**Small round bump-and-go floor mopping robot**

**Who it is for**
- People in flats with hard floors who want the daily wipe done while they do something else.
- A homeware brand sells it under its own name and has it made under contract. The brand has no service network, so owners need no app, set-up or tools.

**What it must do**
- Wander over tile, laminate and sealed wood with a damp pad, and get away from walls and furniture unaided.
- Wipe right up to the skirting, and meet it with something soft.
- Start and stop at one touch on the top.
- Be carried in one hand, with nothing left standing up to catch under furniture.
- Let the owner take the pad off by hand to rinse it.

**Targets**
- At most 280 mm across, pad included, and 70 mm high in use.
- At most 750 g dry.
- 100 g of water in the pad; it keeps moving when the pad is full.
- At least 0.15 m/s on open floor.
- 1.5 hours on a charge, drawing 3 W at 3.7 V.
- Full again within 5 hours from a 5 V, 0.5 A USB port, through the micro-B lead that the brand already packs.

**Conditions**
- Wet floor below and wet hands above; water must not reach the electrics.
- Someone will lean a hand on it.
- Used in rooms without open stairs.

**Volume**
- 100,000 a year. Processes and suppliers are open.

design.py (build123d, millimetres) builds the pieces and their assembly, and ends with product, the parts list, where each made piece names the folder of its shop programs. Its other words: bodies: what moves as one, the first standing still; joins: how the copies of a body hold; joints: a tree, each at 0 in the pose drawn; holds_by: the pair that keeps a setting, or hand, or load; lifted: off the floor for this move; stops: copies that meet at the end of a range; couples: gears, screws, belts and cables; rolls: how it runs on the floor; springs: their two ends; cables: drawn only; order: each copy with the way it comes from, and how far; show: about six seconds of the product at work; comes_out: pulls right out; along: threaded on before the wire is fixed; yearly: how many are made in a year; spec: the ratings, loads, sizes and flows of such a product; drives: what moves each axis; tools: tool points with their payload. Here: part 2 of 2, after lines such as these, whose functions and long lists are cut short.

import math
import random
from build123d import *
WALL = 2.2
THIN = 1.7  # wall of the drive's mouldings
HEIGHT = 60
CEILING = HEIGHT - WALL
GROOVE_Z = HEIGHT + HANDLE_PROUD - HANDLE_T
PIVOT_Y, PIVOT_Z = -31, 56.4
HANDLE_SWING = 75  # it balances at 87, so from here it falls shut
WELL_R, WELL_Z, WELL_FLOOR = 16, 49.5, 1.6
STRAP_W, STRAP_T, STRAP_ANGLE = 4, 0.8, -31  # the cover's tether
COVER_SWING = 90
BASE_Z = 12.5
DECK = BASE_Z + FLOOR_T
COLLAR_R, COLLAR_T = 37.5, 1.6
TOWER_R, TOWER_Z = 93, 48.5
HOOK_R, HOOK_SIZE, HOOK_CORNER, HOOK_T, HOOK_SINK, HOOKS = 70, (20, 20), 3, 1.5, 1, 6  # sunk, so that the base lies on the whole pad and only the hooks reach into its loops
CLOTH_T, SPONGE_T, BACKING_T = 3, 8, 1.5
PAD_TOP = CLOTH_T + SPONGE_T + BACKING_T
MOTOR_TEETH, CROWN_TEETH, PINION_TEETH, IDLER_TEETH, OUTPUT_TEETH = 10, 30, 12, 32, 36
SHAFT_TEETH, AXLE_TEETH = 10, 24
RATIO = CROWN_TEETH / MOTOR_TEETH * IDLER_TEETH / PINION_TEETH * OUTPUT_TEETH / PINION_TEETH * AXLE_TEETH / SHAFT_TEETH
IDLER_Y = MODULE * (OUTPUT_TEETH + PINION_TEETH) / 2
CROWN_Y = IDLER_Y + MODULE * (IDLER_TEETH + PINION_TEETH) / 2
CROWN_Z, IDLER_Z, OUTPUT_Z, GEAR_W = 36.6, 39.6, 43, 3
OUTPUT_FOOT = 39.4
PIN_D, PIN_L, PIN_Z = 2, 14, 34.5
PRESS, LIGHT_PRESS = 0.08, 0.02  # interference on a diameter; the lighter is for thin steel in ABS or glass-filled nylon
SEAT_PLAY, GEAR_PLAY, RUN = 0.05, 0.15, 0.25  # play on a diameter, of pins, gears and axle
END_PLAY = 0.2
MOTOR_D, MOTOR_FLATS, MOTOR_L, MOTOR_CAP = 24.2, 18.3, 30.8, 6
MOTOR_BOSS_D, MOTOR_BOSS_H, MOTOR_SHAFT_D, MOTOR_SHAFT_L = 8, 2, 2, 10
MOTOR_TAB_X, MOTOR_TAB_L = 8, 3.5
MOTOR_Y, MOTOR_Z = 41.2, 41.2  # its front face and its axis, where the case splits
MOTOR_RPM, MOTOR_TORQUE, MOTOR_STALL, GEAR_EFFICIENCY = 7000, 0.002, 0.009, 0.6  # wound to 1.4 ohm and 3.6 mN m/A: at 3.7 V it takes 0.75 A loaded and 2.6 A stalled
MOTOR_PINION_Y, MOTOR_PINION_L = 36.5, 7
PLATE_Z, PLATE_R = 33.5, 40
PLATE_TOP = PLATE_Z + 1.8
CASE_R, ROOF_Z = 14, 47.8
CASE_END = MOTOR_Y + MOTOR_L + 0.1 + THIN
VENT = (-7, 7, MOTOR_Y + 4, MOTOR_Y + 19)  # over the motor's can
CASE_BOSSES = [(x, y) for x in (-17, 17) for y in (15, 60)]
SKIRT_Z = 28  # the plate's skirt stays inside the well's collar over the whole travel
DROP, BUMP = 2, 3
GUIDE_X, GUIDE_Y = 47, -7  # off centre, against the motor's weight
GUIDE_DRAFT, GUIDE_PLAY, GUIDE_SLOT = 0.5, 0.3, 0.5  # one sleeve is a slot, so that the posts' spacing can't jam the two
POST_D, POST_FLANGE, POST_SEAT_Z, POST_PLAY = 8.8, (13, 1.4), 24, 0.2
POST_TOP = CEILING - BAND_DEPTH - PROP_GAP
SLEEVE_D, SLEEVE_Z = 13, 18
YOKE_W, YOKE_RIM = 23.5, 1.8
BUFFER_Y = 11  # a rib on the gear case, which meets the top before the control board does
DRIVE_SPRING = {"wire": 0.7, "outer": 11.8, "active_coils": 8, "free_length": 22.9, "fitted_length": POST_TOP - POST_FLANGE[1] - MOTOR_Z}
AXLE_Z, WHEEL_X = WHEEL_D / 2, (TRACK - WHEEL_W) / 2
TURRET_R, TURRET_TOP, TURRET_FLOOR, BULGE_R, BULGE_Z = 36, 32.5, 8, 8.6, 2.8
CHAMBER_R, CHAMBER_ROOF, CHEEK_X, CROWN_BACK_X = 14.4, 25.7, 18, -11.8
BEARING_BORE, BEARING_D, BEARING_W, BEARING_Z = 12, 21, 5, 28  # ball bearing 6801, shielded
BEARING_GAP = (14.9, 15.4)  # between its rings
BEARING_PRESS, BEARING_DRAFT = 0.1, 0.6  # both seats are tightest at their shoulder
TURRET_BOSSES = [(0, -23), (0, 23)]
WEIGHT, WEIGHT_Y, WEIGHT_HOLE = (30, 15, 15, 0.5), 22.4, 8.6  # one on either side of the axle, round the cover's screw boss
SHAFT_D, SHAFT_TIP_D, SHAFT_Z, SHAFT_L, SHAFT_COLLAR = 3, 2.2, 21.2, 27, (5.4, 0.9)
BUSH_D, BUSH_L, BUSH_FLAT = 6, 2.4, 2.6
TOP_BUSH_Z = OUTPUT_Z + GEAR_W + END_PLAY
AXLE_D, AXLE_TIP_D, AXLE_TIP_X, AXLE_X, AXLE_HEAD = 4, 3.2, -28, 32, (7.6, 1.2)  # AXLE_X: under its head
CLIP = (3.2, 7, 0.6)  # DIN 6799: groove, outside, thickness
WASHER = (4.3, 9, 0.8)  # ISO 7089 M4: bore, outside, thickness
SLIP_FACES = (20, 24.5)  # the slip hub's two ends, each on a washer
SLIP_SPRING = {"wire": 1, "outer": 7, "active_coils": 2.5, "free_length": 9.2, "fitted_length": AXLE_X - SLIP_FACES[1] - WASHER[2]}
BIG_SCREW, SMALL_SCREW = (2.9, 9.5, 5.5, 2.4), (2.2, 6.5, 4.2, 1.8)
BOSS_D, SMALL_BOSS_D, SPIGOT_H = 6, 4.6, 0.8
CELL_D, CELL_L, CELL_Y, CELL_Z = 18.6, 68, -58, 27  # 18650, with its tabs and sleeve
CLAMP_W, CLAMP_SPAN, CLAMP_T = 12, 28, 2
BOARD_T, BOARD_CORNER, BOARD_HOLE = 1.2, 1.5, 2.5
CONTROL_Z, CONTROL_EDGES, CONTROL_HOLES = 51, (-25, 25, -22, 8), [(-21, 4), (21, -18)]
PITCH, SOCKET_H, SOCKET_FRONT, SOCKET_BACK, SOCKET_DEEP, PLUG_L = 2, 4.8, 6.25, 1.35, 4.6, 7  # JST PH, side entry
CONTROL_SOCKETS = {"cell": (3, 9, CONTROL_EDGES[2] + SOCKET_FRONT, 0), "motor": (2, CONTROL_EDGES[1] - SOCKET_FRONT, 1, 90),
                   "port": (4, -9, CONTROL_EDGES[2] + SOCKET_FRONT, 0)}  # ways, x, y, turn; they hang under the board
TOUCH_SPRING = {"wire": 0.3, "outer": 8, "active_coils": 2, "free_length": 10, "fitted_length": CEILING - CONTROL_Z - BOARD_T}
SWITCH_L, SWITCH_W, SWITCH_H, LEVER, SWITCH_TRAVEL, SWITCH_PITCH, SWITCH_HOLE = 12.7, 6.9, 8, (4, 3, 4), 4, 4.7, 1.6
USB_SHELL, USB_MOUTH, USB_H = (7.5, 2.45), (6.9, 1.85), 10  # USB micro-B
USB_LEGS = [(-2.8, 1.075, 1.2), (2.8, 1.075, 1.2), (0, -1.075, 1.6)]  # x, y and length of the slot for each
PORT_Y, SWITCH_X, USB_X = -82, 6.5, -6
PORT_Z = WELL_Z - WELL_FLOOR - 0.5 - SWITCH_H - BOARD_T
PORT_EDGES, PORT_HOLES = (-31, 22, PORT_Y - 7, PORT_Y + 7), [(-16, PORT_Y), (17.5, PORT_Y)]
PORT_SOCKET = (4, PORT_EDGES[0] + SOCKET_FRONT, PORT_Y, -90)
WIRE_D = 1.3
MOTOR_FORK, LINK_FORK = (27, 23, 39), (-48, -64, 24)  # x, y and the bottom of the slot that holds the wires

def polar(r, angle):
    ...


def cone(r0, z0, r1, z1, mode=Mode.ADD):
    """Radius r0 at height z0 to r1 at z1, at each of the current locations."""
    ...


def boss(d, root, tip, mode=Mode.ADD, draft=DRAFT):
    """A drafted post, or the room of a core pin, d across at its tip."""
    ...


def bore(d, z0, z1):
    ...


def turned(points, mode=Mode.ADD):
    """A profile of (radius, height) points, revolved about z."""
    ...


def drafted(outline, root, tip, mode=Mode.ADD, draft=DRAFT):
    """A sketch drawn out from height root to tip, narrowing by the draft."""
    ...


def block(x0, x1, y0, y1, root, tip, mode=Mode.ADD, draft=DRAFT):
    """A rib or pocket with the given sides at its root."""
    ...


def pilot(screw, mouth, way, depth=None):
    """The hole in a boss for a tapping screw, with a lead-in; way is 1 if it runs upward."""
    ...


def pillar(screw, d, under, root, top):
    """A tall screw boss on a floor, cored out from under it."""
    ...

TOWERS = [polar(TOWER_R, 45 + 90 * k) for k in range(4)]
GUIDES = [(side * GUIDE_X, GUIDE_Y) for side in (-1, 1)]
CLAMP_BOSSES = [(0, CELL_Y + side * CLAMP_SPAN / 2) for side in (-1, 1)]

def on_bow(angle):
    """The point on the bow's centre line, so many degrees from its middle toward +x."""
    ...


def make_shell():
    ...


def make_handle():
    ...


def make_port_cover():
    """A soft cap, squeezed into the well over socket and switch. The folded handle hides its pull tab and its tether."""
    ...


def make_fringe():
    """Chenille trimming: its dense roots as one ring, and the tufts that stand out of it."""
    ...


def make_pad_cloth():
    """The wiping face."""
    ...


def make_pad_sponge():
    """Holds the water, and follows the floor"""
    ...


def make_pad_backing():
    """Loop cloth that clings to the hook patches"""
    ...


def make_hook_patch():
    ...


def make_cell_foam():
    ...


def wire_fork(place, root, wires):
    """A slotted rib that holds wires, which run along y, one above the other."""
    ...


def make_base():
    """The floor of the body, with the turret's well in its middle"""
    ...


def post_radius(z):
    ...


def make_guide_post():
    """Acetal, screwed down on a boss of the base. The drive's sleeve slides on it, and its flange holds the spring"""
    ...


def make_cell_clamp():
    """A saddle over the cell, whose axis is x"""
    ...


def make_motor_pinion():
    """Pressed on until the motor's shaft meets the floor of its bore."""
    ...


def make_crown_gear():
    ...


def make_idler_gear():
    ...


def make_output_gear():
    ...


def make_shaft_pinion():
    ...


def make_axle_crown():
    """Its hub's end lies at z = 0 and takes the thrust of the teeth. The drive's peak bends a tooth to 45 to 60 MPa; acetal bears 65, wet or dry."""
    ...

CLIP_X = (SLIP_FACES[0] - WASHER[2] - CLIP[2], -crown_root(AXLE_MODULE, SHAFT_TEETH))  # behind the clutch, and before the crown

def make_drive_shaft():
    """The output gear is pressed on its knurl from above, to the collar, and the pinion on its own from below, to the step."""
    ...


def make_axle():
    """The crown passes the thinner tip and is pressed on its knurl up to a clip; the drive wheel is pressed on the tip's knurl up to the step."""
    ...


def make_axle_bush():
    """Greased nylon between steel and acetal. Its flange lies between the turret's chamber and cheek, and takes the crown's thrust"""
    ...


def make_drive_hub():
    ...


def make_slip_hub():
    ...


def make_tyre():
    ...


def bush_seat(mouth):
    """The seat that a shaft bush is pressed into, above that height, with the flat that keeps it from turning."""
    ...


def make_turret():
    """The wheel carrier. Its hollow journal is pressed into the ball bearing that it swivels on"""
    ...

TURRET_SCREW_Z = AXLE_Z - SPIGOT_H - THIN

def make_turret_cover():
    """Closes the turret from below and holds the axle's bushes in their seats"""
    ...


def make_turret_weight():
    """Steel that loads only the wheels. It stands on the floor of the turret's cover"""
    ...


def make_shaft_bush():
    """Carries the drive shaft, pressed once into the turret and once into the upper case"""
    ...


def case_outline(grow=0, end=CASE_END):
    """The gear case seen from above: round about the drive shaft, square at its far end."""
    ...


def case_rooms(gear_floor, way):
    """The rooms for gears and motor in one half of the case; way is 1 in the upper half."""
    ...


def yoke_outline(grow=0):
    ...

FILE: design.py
def make_lower_case():
    """Lid of the turret's well, seat of its bearing, lower half of the gear case, and the yoke that slides on the guide posts"""
    bay, mouth, shoulder = MOTOR_Y - 0.1 - THIN + 0.2, BEARING_Z + 0.4, BEARING_Z + BEARING_W
    sleeve_bore, shaft_boss = 2 * post_radius(MOTOR_Z) + GUIDE_PLAY, OUTPUT_FOOT - SHAFT_COLLAR[1] - END_PLAY
    with BuildSketch() as plate:
        Circle(PLATE_R)
        add(yoke_outline())
        RectangleRounded(2 * CASE_BOSSES[-1][0] + 8, CASE_END + 1.5, 4, align=(Align.CENTER, Align.MIN))
    with BuildSketch() as sleeve_bores:
        with Locations(GUIDES[0]):
            Circle(sleeve_bore / 2)
        with Locations(GUIDES[1]):
            SlotCenterToCenter(GUIDE_SLOT, sleeve_bore)
    with BuildPart() as case:
        drafted(plate.sketch, PLATE_Z, PLATE_TOP, draft=0)
        drafted(yoke_outline(), PLATE_TOP, MOTOR_Z)
        drafted(yoke_outline(-YOKE_RIM + 0.2), MOTOR_Z, PLATE_TOP, Mode.SUBTRACT)
        turned([(COLLAR_R - 0.6, PLATE_Z), (COLLAR_R - 0.7, SKIRT_Z + 0.6), (COLLAR_R - 1.1, SKIRT_Z), (COLLAR_R - 1.9, SKIRT_Z), (COLLAR_R - 2, PLATE_Z)])
        with Locations(*GUIDES):
            boss(SLEEVE_D, PLATE_TOP, MOTOR_Z)
            boss(SLEEVE_D - 0.8, PLATE_Z, SLEEVE_Z)
        drafted(sleeve_bores.sketch, MOTOR_Z, SLEEVE_Z, Mode.SUBTRACT, draft=GUIDE_DRAFT)
        drafted(case_outline(0.1, CASE_END + 0.1), PLATE_TOP, MOTOR_Z)
        block(-CASE_R, CASE_R, bay, CASE_END, PLATE_Z, MOTOR_Z - MOTOR_FLATS / 2 - THIN)
        for x, y in CASE_BOSSES:
            block(math.copysign(CASE_R - 0.5, x), x, y - 1, y + 1, PLATE_TOP, MOTOR_Z)
        with Locations(*CASE_BOSSES):
            boss(SMALL_BOSS_D, PLATE_TOP, MOTOR_Z + SPIGOT_H)
            pilot(SMALL_SCREW, MOTOR_Z + SPIGOT_H, -1)
        case_rooms(PLATE_TOP, -1)
        # The bearing's seat, whose shoulder touches the outer ring only
        boss(BEARING_D + 2 * THIN, PLATE_Z, mouth)
        boss(BEARING_D - BEARING_PRESS, mouth, shoulder, Mode.SUBTRACT, BEARING_DRAFT)
        cone(BEARING_D / 2 + 0.3, mouth, BEARING_D / 2 - 0.1, mouth + 0.6, Mode.SUBTRACT)
        bore(BEARING_D - 2, shoulder, PLATE_Z)
        # Under the shaft's collar: should the bearing's seats ever loosen, the turret hangs here by its shaft
        boss(SHAFT_COLLAR[0] + 1.2, PLATE_TOP, shaft_boss)
        boss(SHAFT_D + 0.6, PLATE_Z, shaft_boss, Mode.SUBTRACT)
        for y, top in ((IDLER_Y, IDLER_Z - END_PLAY), (CROWN_Y, CROWN_Z - 0.05)):
            with Locations((0, y)):
                boss(PIN_D + 2, PLATE_TOP, top)
                bore(PIN_D - LIGHT_PRESS, PIN_Z, top)
                cone(PIN_D / 2 + 0.15, top, PIN_D / 2, top - 0.3, Mode.SUBTRACT)
        wire_fork(MOTOR_FORK, PLATE_TOP, 2)
        with Locations(*CONTROL_HOLES):
            pillar(SMALL_SCREW, SMALL_BOSS_D + 0.4, PLATE_Z, PLATE_TOP, CONTROL_Z)
    return case.part


CASE_SCREW_Z = MOTOR_Z + SPIGOT_H + THIN


def make_upper_case():
    """Closes the gear case, and holds the motor, the pins and the top of the drive shaft"""
    with BuildSketch() as ears:
        for y in sorted({y for _, y in CASE_BOSSES}):
            with Locations((0, y)):
                SlotCenterToCenter(2 * CASE_BOSSES[-1][0], SMALL_BOSS_D + 3)
    with BuildPart() as case:
        drafted(case_outline(), MOTOR_Z, MOTOR_Z + MOTOR_FLATS / 2 + THIN)
        block(-2 * CASE_R, 2 * CASE_R, -2 * CASE_R, MOTOR_Y - 0.1 - THIN, HEIGHT, ROOF_Z + THIN + 0.1, Mode.SUBTRACT, draft=0)
        drafted(ears.sketch, MOTOR_Z, CASE_SCREW_Z, draft=0)
        block(0.6 - CASE_R, CASE_R - 0.6, BUFFER_Y - 0.8, BUFFER_Y + 0.8, ROOF_Z + THIN, CEILING - BUMP)
        case_rooms(ROOF_Z, 1)
        block(*VENT, MOTOR_Z + MOTOR_FLATS / 2 - 0.5, HEIGHT, Mode.SUBTRACT)
        boss(BUSH_D + 2.6, ROOF_Z, TOP_BUSH_Z)
        boss(BUSH_D + 2.6, ROOF_Z + THIN, TOP_BUSH_Z + BUSH_L + THIN)
        bush_seat(TOP_BUSH_Z)
        for y, foot in ((IDLER_Y, TOP_BUSH_Z + END_PLAY), (CROWN_Y, OUTPUT_Z + END_PLAY)):
            with Locations((0, y)):
                boss(PIN_D + 2.8, ROOF_Z, foot)
                bore(PIN_D + SEAT_PLAY, foot, PIN_Z + PIN_L + END_PLAY)
                cone(PIN_D / 2 + 0.5, foot, PIN_D / 2, foot + 0.6, Mode.SUBTRACT)
        with Locations(*CASE_BOSSES):
            bore(SMALL_SCREW[0] + 0.2, MOTOR_Z, CASE_SCREW_Z)
            cone(SMALL_BOSS_D / 2 + 0.2, MOTOR_Z, SMALL_BOSS_D / 2 + 0.05, MOTOR_Z + SPIGOT_H, Mode.SUBTRACT)
    return case.part


def socket_place(socket, z=0, hanging=False):
    _, x, y, turn = socket
    return Location((x, y, z), (0, 0, turn)) * Rot(0, 180 * hanging, 0)


def pin_row(ways):
    return [(k - (ways - 1) / 2) * PITCH for k in range(ways)]


def bare_board(edges, holes, sockets):
    x0, x1, y0, y1 = edges
    with BuildPart() as board:
        with BuildSketch():
            with Locations(((x0 + x1) / 2, (y0 + y1) / 2)):
                RectangleRounded(x1 - x0, y1 - y0, BOARD_CORNER)
            with Locations(*holes):
                Circle(BOARD_HOLE / 2, mode=Mode.SUBTRACT)
            for socket in sockets:
                with Locations(*[socket_place(socket) * Pos(x, 0) for x in pin_row(socket[0])]):
                    Circle(0.75 / 2, mode=Mode.SUBTRACT)
        extrude(amount=BOARD_T)
    return board.part


def make_control_board():
    """Charger, cell protection, touch chip, motor switch and stall cut-out"""
    return bare_board(CONTROL_EDGES, CONTROL_HOLES, CONTROL_SOCKETS.values())


def make_port_board():
    """Carries the charging socket and the main switch"""
    with BuildPart() as board:
        add(bare_board(PORT_EDGES, PORT_HOLES, [PORT_SOCKET]))
        with BuildSketch():
            with Locations((SWITCH_X, PORT_Y)), GridLocations(SWITCH_PITCH, 0, 3, 1):
                Circle(SWITCH_HOLE / 2)
            for x, y, slot in USB_LEGS:
                with Locations((USB_X + x, PORT_Y + y)):
                    SlotOverall(slot, 0.5)
        extrude(amount=BOARD_T, mode=Mode.SUBTRACT)
    return board.part


def coil(spring):
    with BuildPart() as tube:
        cone(spring["outer"] / 2, 0, spring["outer"] / 2, spring["fitted_length"])
        bore(spring["outer"] - 2 * spring["wire"], 0, spring["fitted_length"])
    return tube.part


def make_slip_spring():
    """Clamps the free wheel between two steel washers with 40 N. It slips at 39 mN m or more, or 19 if soapy, which is more than its share of the wet pad's drag"""
    return coil(SLIP_SPRING)


def make_drive_spring():
    """Presses the drive down on the floor"""
    return coil(DRIVE_SPRING)


def make_touch_spring():
    """The touch electrode, which presses under the middle of the top"""
    return coil(TOUCH_SPRING)


# Bought parts
UP = (Align.CENTER, Align.CENTER, Align.MIN)


def make_motor():
    with BuildPart() as motor:
        for less, z0, z1 in ((0, MOTOR_CAP - MOTOR_L, 0), (1, -MOTOR_L, MOTOR_CAP - MOTOR_L)):  # can and end cap
            with BuildSketch(Plane.XY.offset(z0)):
                Circle((MOTOR_D - less) / 2)
                Rectangle(MOTOR_D, MOTOR_FLATS - less, mode=Mode.INTERSECT)
            extrude(amount=z1 - z0)
        fillet(motor.faces().sort_by(Axis.Z)[-1].edges(), 0.9)
        cone(MOTOR_BOSS_D / 2, -MOTOR_L - MOTOR_TAB_L / 2, MOTOR_BOSS_D / 2, MOTOR_BOSS_H)
        bore(MOTOR_SHAFT_D + 0.04, -3, MOTOR_BOSS_H)
        with Locations(*[(x, 0, -MOTOR_L - MOTOR_TAB_L) for x in (-MOTOR_TAB_X, MOTOR_TAB_X)]):
            Box(0.4, 2.4, MOTOR_TAB_L, align=UP)  # terminals
    return motor.part


def make_motor_shaft():
    with BuildPart() as shaft:
        cone(MOTOR_SHAFT_D / 2, -2.9, MOTOR_SHAFT_D / 2, MOTOR_SHAFT_L)
        chamfer(shaft.edges().group_by(Axis.Z)[-1], 0.2)
    return shaft.part


def make_cell():
    with BuildPart() as cell:
        Cylinder(CELL_D / 2, CELL_L)
        chamfer(cell.edges().filter_by(GeomType.CIRCLE), 0.5)
    return cell.part


def make_switch_body():
    with BuildPart() as body:
        Box(SWITCH_L - 0.4, SWITCH_W - 0.4, SWITCH_H, align=UP)
        with Locations((0, 0, 0.8)):
            Box(SWITCH_L, SWITCH_W, SWITCH_H - 0.8, align=UP)  # steel frame
        with Locations((0, 0, SWITCH_H)):
            Box(LEVER[0] + SWITCH_TRAVEL + 0.2, LEVER[1] + 0.2, 2, mode=Mode.SUBTRACT)
        with GridLocations(SWITCH_PITCH, 0, 3, 1), Locations((0, 0, -1.2)):
            Box(1.2, 0.4, 4)
    return body.part


def make_switch_lever():
    with BuildPart() as lever:
        with Locations((-SWITCH_TRAVEL / 2, 0, SWITCH_H - 0.95)):
            Box(LEVER[0], LEVER[1], LEVER[2] + 0.95, align=UP)
    return lever.part


def make_usb_socket():
    """An upright receptacle with the mouth of USB micro-B."""
    def outline(w, h):
        Polygon((-w / 2, h / 2), (-w / 2, 0.75 - h / 2), (0.75 - w / 2, -h / 2), (w / 2 - 0.75, -h / 2), (w / 2, 0.75 - h / 2), (w / 2, h / 2), align=None)

    with BuildPart() as socket:
        with BuildSketch():
            outline(*USB_SHELL)
        extrude(amount=USB_H)
        with BuildSketch(Plane.XY.offset(USB_H)):
            outline(*USB_MOUTH)
        extrude(amount=-4.2, mode=Mode.SUBTRACT)
        with Locations((0, 0.3, 0)):
            Box(5, 0.6, USB_H - 0.8, align=UP)  # tongue
        for x, y, slot in USB_LEGS:
            with Locations((x, y, 0)):
                Box(slot - 0.4, 0.3, 3.6)
    return socket.part


def make_socket(ways):
    """JST PH, side entry: the pins stand on the x axis and the mouth faces -y."""
    wide = (ways - 1) * PITCH
    with BuildPart() as socket:
        block(-wide / 2 - 1.95, wide / 2 + 1.95, -SOCKET_FRONT, SOCKET_BACK, 0, SOCKET_H, draft=0)
        block(-wide / 2 - 1.35, wide / 2 + 1.35, -SOCKET_FRONT, SOCKET_DEEP - SOCKET_FRONT, 0.6, SOCKET_H - 0.6, Mode.SUBTRACT, draft=0)
        block(-0.9, 0.9, -SOCKET_FRONT, SOCKET_DEEP - SOCKET_FRONT, SOCKET_H - 0.6, SOCKET_H, Mode.SUBTRACT, draft=0)  # keyway
        with Locations(*[(x, 0, -2.2) for x in pin_row(ways)]):
            Box(0.5, 0.5, 2.2, align=UP)
    return socket.part


def make_plug(ways):
    """The crimp housing for that socket, drawn where it sits in it."""
    wide, nose = (ways - 1) * PITCH, SOCKET_DEEP - SOCKET_FRONT
    with BuildPart() as plug:
        block(-wide / 2 - 1.36, wide / 2 + 1.36, nose - PLUG_L, nose, 0.6, SOCKET_H - 0.6, draft=0)
        block(-wide / 2 - 1.9, wide / 2 + 1.9, nose - PLUG_L, nose - PLUG_L + 1, 0.6, SOCKET_H, draft=0)  # grip
        block(-0.8, 0.8, nose - PLUG_L, nose, SOCKET_H - 0.6, SOCKET_H, draft=0)  # key
    return plug.part


def make_screw(d, length, head_d, head_h):
    with BuildPart() as screw:
        turned([(0, -length), (0.1 * d, -length), (d / 2, 0.8 * d - length), (d / 2, 0), (head_d / 2, 0), (head_d / 2, 0.58 * head_h), (0.33 * head_d, head_h), (0, head_h)])
        with Locations((0, 0, head_h)):
            Box(0.55 * head_d, 0.22 * d, head_h, mode=Mode.SUBTRACT)
            Box(0.22 * d, 0.55 * head_d, head_h, mode=Mode.SUBTRACT)
    return screw.part


def make_clip(groove, outside, thickness):
    """DIN 6799, open toward +x."""
    with BuildPart() as clip:
        with BuildSketch():
            Circle(outside / 2)
            Circle(groove / 2, mode=Mode.SUBTRACT)
            Polygon((0, -0.42 * groove), (0.35 * groove, -0.42 * groove), (outside / 2, -0.55 * groove), (outside / 2, 0.55 * groove), (0.35 * groove, 0.42 * groove), (0, 0.42 * groove),
                    align=None, mode=Mode.SUBTRACT)
        extrude(amount=thickness)
    return clip.part


def ring(inside, outside, width):
    with BuildPart() as part:
        cone(outside / 2, 0, outside / 2, width)
        bore(inside, 0, width)
    return part.part


def make_washer():
    return ring(*WASHER)


def make_bearing_inner_ring():
    return ring(BEARING_BORE, BEARING_GAP[0], BEARING_W)


def make_bearing_outer_ring():
    with BuildPart() as outer:
        add(ring(BEARING_GAP[1], BEARING_D, BEARING_W))
        chamfer(outer.edges().filter_by(GeomType.CIRCLE).group_by(SortBy.RADIUS)[-1], 0.3)
    return outer.part


def make_gear_pin():
    with BuildPart() as pin:
        Cylinder(PIN_D / 2, PIN_L, align=UP)
        chamfer(pin.edges().filter_by(GeomType.CIRCLE), 0.2)
    return pin.part


if __name__ == "__main__":
    control_top, port_top = CONTROL_Z + BOARD_T, PORT_Z + BOARD_T
    on_control = {name: socket_place(socket, CONTROL_Z, hanging=True) for name, socket in CONTROL_SOCKETS.items()}
    on_port = socket_place(PORT_SOCKET, port_top)
    right, left, upside_down = (0, 90, 0), (0, -90, 0), (180, 0, 0)
    motor_place = Location((0, MOTOR_Y, MOTOR_Z), (90, 0, 0))
    big_screw, small_screw = make_screw(*BIG_SCREW), make_screw(*SMALL_SCREW)
    tyre, bush, gear_pin, hook_patch, socket_4, plug_4 = make_tyre(), make_shaft_bush(), make_gear_pin(), make_hook_patch(), make_socket(4), make_plug(4)
    guide_post, drive_spring, axle_bush, washer, clip = make_guide_post(), make_drive_spring(), make_axle_bush(), make_washer(), make_clip(*CLIP)
    turret_weight = make_turret_weight()
    assembly = Compound(children=[
        Location() * make_base(),  # Base-1
        Location() * make_shell(),  # Shell-1
        Location() * make_handle(),  # Handle-1
        Location() * make_port_cover(),  # Port cover-1
        *[Location((x, y, TOWER_Z - WALL), upside_down) * big_screw for x, y in TOWERS],  # Shell screw
        Location() * make_pad_cloth(),  # Pad cloth-1
        Location((0, 0, CLOTH_T)) * make_pad_sponge(),  # Pad sponge-1
        Location((0, 0, CLOTH_T + SPONGE_T)) * make_pad_backing(),  # Pad backing-1
        Location() * make_fringe(),  # Pad fringe-1
        *[Pos(0, 0, BASE_Z + HOOK_SINK - HOOK_T) * place * hook_patch for place in PolarLocations(HOOK_R, HOOKS).locations],  # Hook patch
        Location() * make_lower_case(),  # Lower case-1
        Location() * make_upper_case(),  # Upper case-1
        *[Location((x, y, CASE_SCREW_Z)) * small_screw for x, y in CASE_BOSSES],  # Case screw
        *[Location((x, y, 0)) * guide_post for x, y in GUIDES],  # Guide post
        *[Location((x, y, MOTOR_Z)) * drive_spring for x, y in GUIDES],  # Drive spring
        *[Location((x, y, POST_SEAT_Z + THIN)) * big_screw for x, y in GUIDES],  # Drive screw
        motor_place * make_motor(),  # Motor-1
        motor_place * make_motor_shaft(),  # Motor shaft-1
        Location((0, MOTOR_PINION_Y, MOTOR_Z), (90, 0, 0)) * make_motor_pinion(),  # Motor pinion-1
        *[Location((0, y, PIN_Z)) * gear_pin for y in (CROWN_Y, IDLER_Y)],  # Gear pin
        Location((0, CROWN_Y, CROWN_Z)) * make_crown_gear(),  # Crown gear-1
        Location((0, IDLER_Y, IDLER_Z)) * make_idler_gear(),  # Idler gear-1
        Location((0, 0, OUTPUT_Z)) * make_output_gear(),  # Output gear-1
        Location((0, 0, SHAFT_Z)) * make_drive_shaft(),  # Drive shaft-1
        Location((0, 0, SHAFT_Z)) * make_shaft_pinion(),  # Shaft pinion-1
        *[Location((0, 0, z)) * bush for z in (CHAMBER_ROOF, TOP_BUSH_Z)],  # Shaft bush
        Location() * make_turret(),  # Turret-1
        Location() * make_turret_cover(),  # Turret cover-1
        *[Location((0, side * WEIGHT_Y, TURRET_FLOOR + THIN - 0.1), (0, 0, 90 - 90 * side)) * turret_weight for side in (1, -1)],  # Turret weight
        *[Location((x, y, TURRET_SCREW_Z), upside_down) * small_screw for x, y in TURRET_BOSSES],  # Turret screw
        Location((0, 0, BEARING_Z)) * make_bearing_inner_ring(),  # Bearing inner ring-1
        Location((0, 0, BEARING_Z)) * make_bearing_outer_ring(),  # Bearing outer ring-1
        Location((AXLE_TIP_X, 0, AXLE_Z), right) * make_axle(),  # Axle-1
        *[Location((x, 0, AXLE_Z), way) * axle_bush for x, way in ((CROWN_BACK_X, left), (-CROWN_BACK_X, right))],  # Axle bush
        Location((CROWN_BACK_X, 0, AXLE_Z), right) * make_axle_crown(),  # Axle crown-1
        Location((-WHEEL_X, 0, AXLE_Z), left) * make_drive_hub(),  # Drive hub-1
        Location((WHEEL_X, 0, AXLE_Z), right) * make_slip_hub(),  # Slip hub-1
        Location((-WHEEL_X, 0, AXLE_Z), left) * tyre,  # Tyre-1
        Location((WHEEL_X, 0, AXLE_Z), right) * tyre,  # Tyre-2
        Location((AXLE_X, 0, AXLE_Z), left) * make_slip_spring(),  # Slip spring-1
        *[Location((x, 0, AXLE_Z), way) * washer for x, way in zip(SLIP_FACES, (left, right))],  # Clutch washer
        *[Location((x + CLIP[2], 0, AXLE_Z), left) * clip for x in CLIP_X],  # Axle clip
        Location((0, CELL_Y, DECK)) * make_cell_foam(),  # Cell foam-1
        Location((0, CELL_Y, CELL_Z), right) * make_cell(),  # Cell-1
        Location((0, CELL_Y, CELL_Z)) * make_cell_clamp(),  # Cell clamp-1
        *[Location((x, y, CELL_Z + CLAMP_T)) * big_screw for x, y in CLAMP_BOSSES],  # Clamp screw
        Location((0, 0, CONTROL_Z)) * make_control_board(),  # Control board-1
        Location((0, 0, control_top)) * make_touch_spring(),  # Touch spring-1
        on_control["motor"] * make_socket(2),  # Motor socket-1
        on_control["motor"] * make_plug(2),  # Motor plug-1
        on_control["cell"] * make_socket(3),  # Cell socket-1
        on_control["cell"] * make_plug(3),  # Cell plug-1
        *[place * socket_4 for place in (on_control["port"], on_port)],  # Link socket
        *[place * plug_4 for place in (on_control["port"], on_port)],  # Link plug
        Location((0, 0, PORT_Z)) * make_port_board(),  # Port board-1
        Location((USB_X, PORT_Y, port_top)) * make_usb_socket(),  # USB socket-1
        Location((SWITCH_X, PORT_Y, port_top)) * make_switch_body(),  # Main switch-1
        Location((SWITCH_X, PORT_Y, port_top)) * make_switch_lever(),  # Switch lever-1
        *[Location((x, y, z)) * small_screw for holes, z in ((CONTROL_HOLES, control_top), (PORT_HOLES, port_top)) for x, y in holes],  # Board screw
    ])


def made(name, material, finish, **more):
    return {name: {"folder": name.lower().replace(" ", "_"), "material": material, "finish": finish, **more}}


def bought(name, what, material, finish, grams):
    return {name: {"bought": what, "material": material, "finish": finish, "grams": grams}}


def copies(name, count):
    return [f"{name}-{k + 1}" for k in range(count)]


def put(what, way=None, travel=None):
    return {"put": what if isinstance(what, list) else [what], **({"from": way, "travel": travel} if way else {})}


def hinge(name, on, moves, at, axis, **more):
    return {"name": name, "type": "hinge", "on": on, "moves": moves, "at": at, "axis": axis, **more}


def plug_way(socket, z, k, hanging=False):
    """Where wire k leaves a plug, and the way that it points."""
    at = (socket_place(socket, z, hanging) * Pos(pin_row(socket[0])[k], SOCKET_DEEP - SOCKET_FRONT - PLUG_L, SOCKET_H / 2)).position
    return list(at), [*polar(1, socket[3] - 90), 0]


def wire(colour, name, k, body, *points):
    """Wire k of a plug on the control board, and on through points of that body."""
    return {"d": WIRE_D, "finish": f"{colour} plastic",
            "through": [["drive", *plug_way(CONTROL_SOCKETS[name], CONTROL_Z, k, hanging=True)], *[[body, at, way] for at, way in points]]}


def in_fork(fork, k):
    return [fork[0], fork[1], fork[2] + (k + 0.55) * (WIRE_D + 0.1)]


def motor_wire(k, colour):
    tab, end, (x, _, z) = MOTOR_TAB_X * (1 - 2 * k), MOTOR_Y + MOTOR_L + MOTOR_TAB_L, in_fork(MOTOR_FORK, k)
    return wire(colour, "motor", k, "drive", ([33 + 2 * k, 8, 46 + k], [0, 1, -0.7]), (in_fork(MOTOR_FORK, k), [0, 1, 0]),
                ([x, end, z], [0, 1, 0]), ([(x + tab) / 2, end + (x - tab) / 2, z], [-1, 0, 0]), ([tab, end, MOTOR_Z], [0, -1, 0]))


def cell_wire(k, colour):
    out = PITCH * (k - 1)
    return wire(colour, "cell", k, "body", ([20 - 0.7 * out, -45 - 0.7 * out, 46], [1, -1, -0.2]), ([38, CELL_Y + 2 - out, 42], [1, -0.3, -0.3]),
                ([46, CELL_Y - out, 34], [0, 0, -1]), ([CELL_L / 2, CELL_Y - out, CELL_Z], [-1, 0, 0]))


def link_wire(k, colour):
    out, (end, way) = -pin_row(4)[k], plug_way(PORT_SOCKET, PORT_Z + BOARD_T, k)
    return wire(colour, "port", k, "body", ([-25 + 0.3 * out, -42 - out, 43 + 0.5 * out], [-1, -0.3, -0.6]),
                ([-44, -48, 32 + out], [-0.7, -1, -0.8]), (in_fork(LINK_FORK, 3 - k), [0, -1, 0]), ([-46, end[1] + 2, 35 + out], [0.4, -0.6, 1]), (end, [-v for v in way]))


X, Y, Z, BACK_X, BACK_Y, DOWN = [1, 0, 0], [0, 1, 0], [0, 0, 1], [-1, 0, 0], [0, -1, 0], [0, 0, -1]
WHITE, BLACK, NATURAL = "#f2f2f2 plastic", "#2b2b2b plastic", "#ebe8dc plastic"
STAINLESS = {"material": "stainless steel 304", "finish": "stainless steel"}  # for what faces the wet floor
MOTOR = "small brushed DC motor 280, 3.7 V 3 W, 1.4 ohm, 7000 rpm under load, knurled shaft"
SWITCH = "slide switch SPDT 3 A, 12.7 x 6.9, 4 mm travel, lever 4"
PAD = ["Pad cloth-1", "Pad sponge-1", "Pad backing-1", "Pad fringe-1"]

product = {
    "name": "Round floor mopping robot",
    "yearly": 100000,
    "pieces": {
        **made("Shell", "ABS", WHITE),
        **made("Handle", "PA6-GF30", BLACK),
        **made("Port cover", "TPE", "#dcdcdc plastic"),
        **made("Base", "ABS", WHITE),
        **made("Pad cloth", "fabric", "grey fabric"),
        **made("Pad sponge", "foam", "#c8c8c8 foam"),
        **made("Pad backing", "fabric", "white fabric"),
        **made("Hook patch", "fabric", "black fabric"),
        **made("Lower case", "ABS", "#e8b820 plastic"),
        **made("Upper case", "ABS", "#e8b820 plastic"),
        **made("Motor pinion", "acetal (POM)", WHITE),
        **made("Crown gear", "PA6", NATURAL),
        **made("Idler gear", "acetal (POM)", WHITE),
        **made("Output gear", "PA6", NATURAL),
        **made("Drive shaft", "stainless steel 304", "stainless steel"),
        **made("Shaft pinion", "PA6-GF30", NATURAL),
        **made("Shaft bush", "acetal (POM)", WHITE),
        **made("Turret", "ABS", BLACK),
        **made("Turret cover", "ABS", BLACK),
        **made("Turret weight", "stainless steel 304", "stainless steel"),
        **made("Guide post", "acetal (POM)", WHITE),
        **made("Drive spring", "stainless steel 304", "stainless steel"),
        **made("Axle", "stainless steel 304", "stainless steel"),
        **made("Axle bush", "PA6", NATURAL),
        **made("Axle crown", "acetal (POM)", WHITE),
        **made("Drive hub", "acetal (POM)", BLACK),
        **made("Slip hub", "acetal (POM)", BLACK),
        **made("Tyre", "rubber EPDM", "#707070 rubber"),
        **made("Slip spring", "stainless steel 304", "stainless steel"),
        **made("Cell foam", "foam", "black foam"),
        **made("Cell clamp", "ABS", WHITE),
        **made("Control board", "FR4", "green plastic"),
        **made("Port board", "FR4", "green plastic"),
        **made("Touch spring", "spring steel", "nickel"),
        **bought("Pad fringe", "chenille microfibre fringe trimming, 2.4 mm tufts, by the metre", "fabric", "#a4a4a4 fabric", 25),
        **bought("Motor", MOTOR, "steel", "zinc steel", 41.5),
        **bought("Motor shaft", MOTOR, "steel", "steel", 0.3),
        **bought("Cell", "lithium-ion cell 18650, 3.7 V 1800 mAh, sleeved, with thermistor and leads", "steel", "#2f6fd0 plastic", 43),
        **bought("Main switch", SWITCH, "zinc steel", "zinc steel", 1.54),
        **bought("Switch lever", SWITCH, "pom", "black plastic", 0.3),
        **bought("USB socket", "USB micro-B receptacle, upright, 10 mm high, 5 V 1.8 A", "brass", "nickel", 0.5),
        **bought("Motor socket", "JST PH socket S2B-PH-K, 2 ways, 2 A", "PA6", NATURAL, 0.15),
        **bought("Cell socket", "JST PH socket S3B-PH-K, 3 ways, 2 A", "PA6", NATURAL, 0.2),
        **bought("Link socket", "JST PH socket S4B-PH-K, 4 ways, 2 A", "PA6", NATURAL, 0.25),
        **bought("Motor plug", "JST PH plug PHR-2 with crimp contacts", "PA6", WHITE, 0.15),
        **bought("Cell plug", "JST PH plug PHR-3 with crimp contacts", "PA6", WHITE, 0.2),
        **bought("Link plug", "JST PH plug PHR-4 with crimp contacts", "PA6", WHITE, 0.25),
        "Gear pin": {"bought": "ISO2338 2x14"},
        **{f"Bearing {side} ring": {"bought": "BEARING 6801"} for side in ("inner", "outer")},
        "Clutch washer": {"bought": "ISO7089 M4", **STAINLESS},
        "Axle clip": {"bought": "DIN6799 3.2", **STAINLESS},
        "Shell screw": {"bought": "TAPPING 2.9x9.5", **STAINLESS},
        "Turret screw": {"bought": "TAPPING 2.2x6.5", **STAINLESS},
        **{name: {"bought": "TAPPING 2.9x9.5"} for name in ("Drive screw", "Clamp screw")},
        **{name: {"bought": "TAPPING 2.2x6.5"} for name in ("Case screw", "Board screw")},
    },
    "bodies": {
        "body": ["Base-1"],
        "handle": ["Handle-1"],
        "port cover": ["Port cover-1"],
        "switch lever": ["Switch lever-1"],
        "pad": PAD,
        "drive": ["Lower case-1", "Upper case-1", *copies("Case screw", 4), "Motor-1", *copies("Gear pin", 2), "Shaft bush-2", "Bearing outer ring-1",
                  "Control board-1", *copies("Board screw", 2), "Touch spring-1", *copies("Drive spring", 2),
                  *[f"{lead} {part}-1" for lead in ("Motor", "Cell", "Link") for part in ("socket", "plug")]],
        "rotor": ["Motor shaft-1", "Motor pinion-1"],
        "crown gear": ["Crown gear-1"],
        "idler gear": ["Idler gear-1"],
        "drive shaft": ["Drive shaft-1", "Output gear-1", "Shaft pinion-1"],
        "turret": ["Turret-1", "Turret cover-1", *copies("Turret weight", 2), *copies("Turret screw", 2), "Bearing inner ring-1", "Shaft bush-1", *copies("Axle bush", 2)],
        "axle": ["Axle-1", "Axle crown-1", "Drive hub-1", "Tyre-1", "Slip spring-1", *copies("Clutch washer", 2), *copies("Axle clip", 2)],
        "slip wheel": ["Slip hub-1", "Tyre-2"],
    },
    "joins": [
        ["Pad cloth-1", "Pad sponge-1", "glue"], ["Pad backing-1", "Pad sponge-1", "glue"],  # laminated
        ["Pad fringe-1", "Pad cloth-1", "sew"], ["Pad fringe-1", "Pad backing-1", "sew"],
        *[[patch, "Base-1", "glue"] for patch in copies("Hook patch", HOOKS)],
        *[[weight, "Turret cover-1", "glue"] for weight in copies("Turret weight", 2)],
        ["Cell foam-1", "Base-1", "glue"], ["Handle-1", "Shell-1", "snap"],
        ["Port cover-1", "Shell-1", "snap"],  # the tether's stud
        ["Bearing outer ring-1", "Lower case-1", "press"], ["Bearing inner ring-1", "Turret-1", "press"],
        ["Shaft bush-1", "Turret-1", "press"], ["Shaft bush-2", "Upper case-1", "press"],
        *[[pin, "Lower case-1", "press"] for pin in copies("Gear pin", 2)],
        ["Motor pinion-1", "Motor shaft-1", "press"],
        ["Output gear-1", "Drive shaft-1", "press"], ["Shaft pinion-1", "Drive shaft-1", "press"],
        ["Axle crown-1", "Axle-1", "press"], ["Drive hub-1", "Axle-1", "press"],
        ["Tyre-1", "Drive hub-1", "press"], ["Tyre-2", "Slip hub-1", "press"],
        *[[part, "Control board-1", "solder"] for part in ("Touch spring-1", "Motor socket-1", "Cell socket-1", "Link socket-1")],
        *[[part, "Port board-1", "solder"] for part in ("USB socket-1", "Main switch-1", "Link socket-2")],
        # The plugs hold by their contacts and a friction lock, and pull out by hand
        ["Motor plug-1", "Motor socket-1", "press"], ["Cell plug-1", "Cell socket-1", "press"],
        ["Link plug-1", "Link socket-1", "press"], ["Link plug-2", "Link socket-2", "press"],
    ],

    "joints": [
        {"name": "suspension", "type": "slide", "on": "body", "moves": "drive", "at": [0, GUIDE_Y, PLATE_Z], "axis": Z, "range": [-DROP, BUMP],
         "lifted": True, "holds_by": "load"},  # the floor holds the wheels up against the springs
        hinge("turret", "drive", "turret", [0, 0, BEARING_Z + BEARING_W / 2], Z, holds_by="load"),
        hinge("wheels", "turret", "axle", [0, 0, AXLE_Z], X),
        hinge("wheel slip", "axle", "slip wheel", [sum(SLIP_FACES) / 2, 0, AXLE_Z], X, holds_by=["Clutch washer-2", "Slip hub-1"]),
        hinge("drive shaft", "drive", "drive shaft", [0, 0, PLATE_Z], Z),
        hinge("idler gear", "drive", "idler gear", [0, IDLER_Y, OUTPUT_Z], Z),
        hinge("crown gear", "drive", "crown gear", [0, CROWN_Y, IDLER_Z], Z),
        hinge("motor", "drive", "rotor", [0, MOTOR_Y, MOTOR_Z], Y),
        hinge("handle", "body", "handle", [0, PIVOT_Y, PIVOT_Z], BACK_X, range=[0, HANDLE_SWING], holds_by="hand"),
        hinge("port cover", "body", "port cover", [*on_bow(STRAP_ANGLE), GROOVE_Z], [*polar(1, STRAP_ANGLE - 90), 0], range=[0, COVER_SWING],
              flexes="Port cover-1", after={"handle": HANDLE_SWING}, holds_by=["Port cover-1", "Shell-1"]),  # the tether bends
        {"name": "main switch", "type": "slide", "on": "body", "moves": "switch lever", "at": [SWITCH_X, PORT_Y, WELL_Z - 2], "axis": X, "range": [0, SWITCH_TRAVEL],
         "holds_by": ["Switch lever-1", "Main switch-1"]},
        {"name": "pad", "type": "slide", "on": "body", "moves": "pad", "at": [0, 0, PAD_TOP], "axis": DOWN, "range": [0, 30],
         "comes_out": True, "lifted": True, "holds_by": ["Hook patch-1", "Pad backing-1"]},
    ],
    "stops": [{"joint": "handle", "at": angle, "between": ["Handle-1", "Shell-1"]} for angle in (0, HANDLE_SWING)] + [
        {"joint": "suspension", "at": -DROP, "between": ["Lower case-1", "Base-1"]}, {"joint": "suspension", "at": BUMP, "between": ["Upper case-1", "Shell-1"]}],
    "couples": [
        # A differential: the shaft turns by the turret's angle plus this ratio times the axle's. The turret's share is left out
        {"follows": "drive shaft", "drive": "wheels", "ratio": AXLE_TEETH / SHAFT_TEETH, "between": ["Shaft pinion-1", "Axle crown-1"]},
        {"follows": "idler gear", "drive": "drive shaft", "ratio": -OUTPUT_TEETH / PINION_TEETH, "between": ["Idler gear-1", "Output gear-1"]},
        {"follows": "crown gear", "drive": "idler gear", "ratio": -IDLER_TEETH / PINION_TEETH, "between": ["Crown gear-1", "Idler gear-1"]},
        {"follows": "motor", "drive": "crown gear", "ratio": CROWN_TEETH / MOTOR_TEETH, "between": ["Motor pinion-1", "Crown gear-1"]},
    ],
    "springs": [
        {"copy": "Slip spring-1", "from": ["axle", [AXLE_X, 0, AXLE_Z]], "to": ["axle", [AXLE_X - SLIP_SPRING["fitted_length"], 0, AXLE_Z]]},  # its washer turns with it, and rubs on the hub
        *[{"copy": spring, "from": ["drive", [x, y, MOTOR_Z]], "to": ["body", [x, y, POST_TOP - POST_FLANGE[1]]]} for spring, (x, y) in zip(copies("Drive spring", 2), GUIDES)],
        {"copy": "Touch spring-1", "from": ["drive", [0, 0, CONTROL_Z + BOARD_T]], "to": ["body", [0, 0, CEILING]]},
    ],
    # The peak is the motor's stall torque; on a floor the tyres skid at about 0.06 N m.
    "drives": [{"joint": "wheels", "by": ["Motor-1", "Motor shaft-1"], "rated": round(MOTOR_TORQUE * RATIO * GEAR_EFFICIENCY, 3),
                "peak": round(MOTOR_STALL * RATIO * GEAR_EFFICIENCY, 2), "speed": round(6 * MOTOR_RPM / RATIO), "brake": False}],
    "tools": [{"on": "Pad cloth-1", "at": [0, 0, 0], "payload_kg": 0.1}],  # the water in the pad
    # The robot rolls whichever way the turret points, and the second tyre follows the axle through its slip clutch
    "rolls": {"along": BACK_Y, "wheels": [["wheels", "Tyre-1"], ["wheels", "Tyre-2"]], "driven_by": "wheels"},
    # Rails:
    #   5 V, 0.45 A: USB socket, link wires 3 and 4, charger on the control board.
    #   3.7 V, 0.75 A running and 1.9 A at stall: cell, cell wires 1 and 2, protection and fuse, link wire 2, main switch, link wire 1, motor, its lamp and regulator.
    #   2.5 V, 1 mA: regulator, touch chip and stall comparator.
    # Motor: low-side transistor Q3 with a flyback diode, by the two motor wires. Thermistor: the charger's TEMP input, by cell wire 3.
    # Stall: above 1.1 A in the shunt, comparator U5 shuts Q3 within a second, and stays so until the main switch is turned off. The fuse is for short circuits.
    # The cell and link wires hang in free bows of 30 mm and more from the sprung drive, which take up its travel.
    # Touch spring: soldered on the touch chip's input. The main switch cuts the motor's supply; there is no brake or encoder.
    "cables": [
        *[motor_wire(k, colour) for k, colour in enumerate(("red", "black"))],
        *[cell_wire(k, colour) for k, colour in enumerate(("red", "black", "white"))],
        *[link_wire(k, colour) for k, colour in enumerate(("orange", "red", "black", "yellow"))],
    ],
    "order": [
        {"group": "drive wheel", "steps": [put("Drive hub-1"), put("Tyre-1", BACK_X, 15)]},
        {"group": "slip wheel", "steps": [put("Slip hub-1"), put("Tyre-2", X, 15)]},
        {"group": "axle", "steps": [
            put("Axle-1"), put("Slip spring-1", BACK_X, 65), put("Clutch washer-2", BACK_X, 60), put("@slip wheel", BACK_X, 60), put("Clutch washer-1", BACK_X, 55),
            put("Axle clip-1", DOWN, 15), put("Axle bush-2", BACK_X, 50), put("Axle clip-2", DOWN, 15),
            put("Axle crown-1", BACK_X, 30), put("Axle bush-1", BACK_X, 20), put("@drive wheel", BACK_X, 15)]},
        {"group": "shaft", "steps": [put("Drive shaft-1"), put("Output gear-1", Z, 15)]},
        {"group": "motor", "steps": [put(["Motor-1", "Motor shaft-1"]), put("Motor pinion-1", BACK_Y, 10)]},
        {"group": "lid", "steps": [put("Upper case-1"), put("Shaft bush-2", DOWN, 10)]},
        {"group": "turret", "steps": [put("Turret-1"), put("Shaft bush-1", DOWN, 20)]},
        {"group": "turret cover", "steps": [put("Turret cover-1"), put(copies("Turret weight", 2), Z, 20)]},
        {"group": "drive", "steps": [  # the lid stays off until the pinion is pressed on, so that an anvil reaches the shaft's top; gears and bushes are greased
            put("Lower case-1"), put(copies("Gear pin", 2), Z, 20), put(["Bearing outer ring-1", "Bearing inner ring-1"], DOWN, 20), put("@turret", DOWN, 20),
            put("Crown gear-1", Z, 20), put("Idler gear-1", Z, 15), put("@shaft", Z, 35), put("Shaft pinion-1", DOWN, 15),
            put("@motor", Z, 25), put("@lid", Z, 15), put(copies("Case screw", 4), Z, 15),
            put("@axle", DOWN, 20), put("@turret cover", DOWN, 20), put(copies("Turret screw", 2), DOWN, 15)]},
        {"group": "control", "steps": [put("Control board-1"), put(["Motor socket-1", "Cell socket-1", "Link socket-1"], DOWN, 10), put("Touch spring-1", Z, 10)]},
        {"group": "port", "steps": [put("Port board-1"), put(["USB socket-1", "Link socket-2"], Z, 10), put(["Main switch-1", "Switch lever-1"], Z, 10)]},
        {"group": "top", "steps": [put("Shell-1"), put("Port cover-1", Z, 15), put("Handle-1", Z, 15)]},  # the bow snaps in lifted by 15 degrees
        {"group": "pad", "steps": [put("Pad cloth-1"), put("Pad sponge-1", Z, 10), put("Pad backing-1", Z, 10), put("Pad fringe-1", Z, 20)]},
        put("Base-1"), put("@drive", Z, 60), put(copies("Drive spring", 2), Z, 20), put(copies("Guide post", 2), Z, 45), put(copies("Drive screw", 2), Z, 45),
        put("Cell foam-1", Z, 30), put("Cell-1", Z, 30), put("Cell clamp-1", Z, 20), put(copies("Clamp screw", 2), Z, 20),
        put("@control", Z, 15), put("@port", Z, 15), put(copies("Board screw", 4), Z, 15),
        put("Motor plug-1", X, 8), put("Link plug-2", BACK_X, 8), put("Link plug-1", BACK_Y, 8), put("Cell plug-1", BACK_Y, 8),
        put("@top", Z, 50), put(copies("Shell screw", 4), DOWN, 50), put(copies("Hook patch", HOOKS), DOWN, 15), put("@pad", DOWN, 30),
    ],
    "show": [
        {"move": {"handle": HANDLE_SWING}, "seconds": 0.6},
        {"move": {"port cover": COVER_SWING}, "seconds": 0.4},
        {"move": {"main switch": SWITCH_TRAVEL}, "seconds": 0.3},
        {"move": {"port cover": 0}, "seconds": 0.4},
        {"move": {"handle": 0}, "seconds": 0.6},
        {"move": {"wheels": 1080}, "seconds": 1.5, "steady": True},
        {"move": {"turret": 180}, "seconds": 0.7},
        {"move": {"wheels": 0}, "seconds": 1.5, "steady": True},
    ],
    "spec": {"size": [248, 248, 60.5], "grams": 740, "volts": 3.7, "watts": 3, "run_hours": 1.5},
}
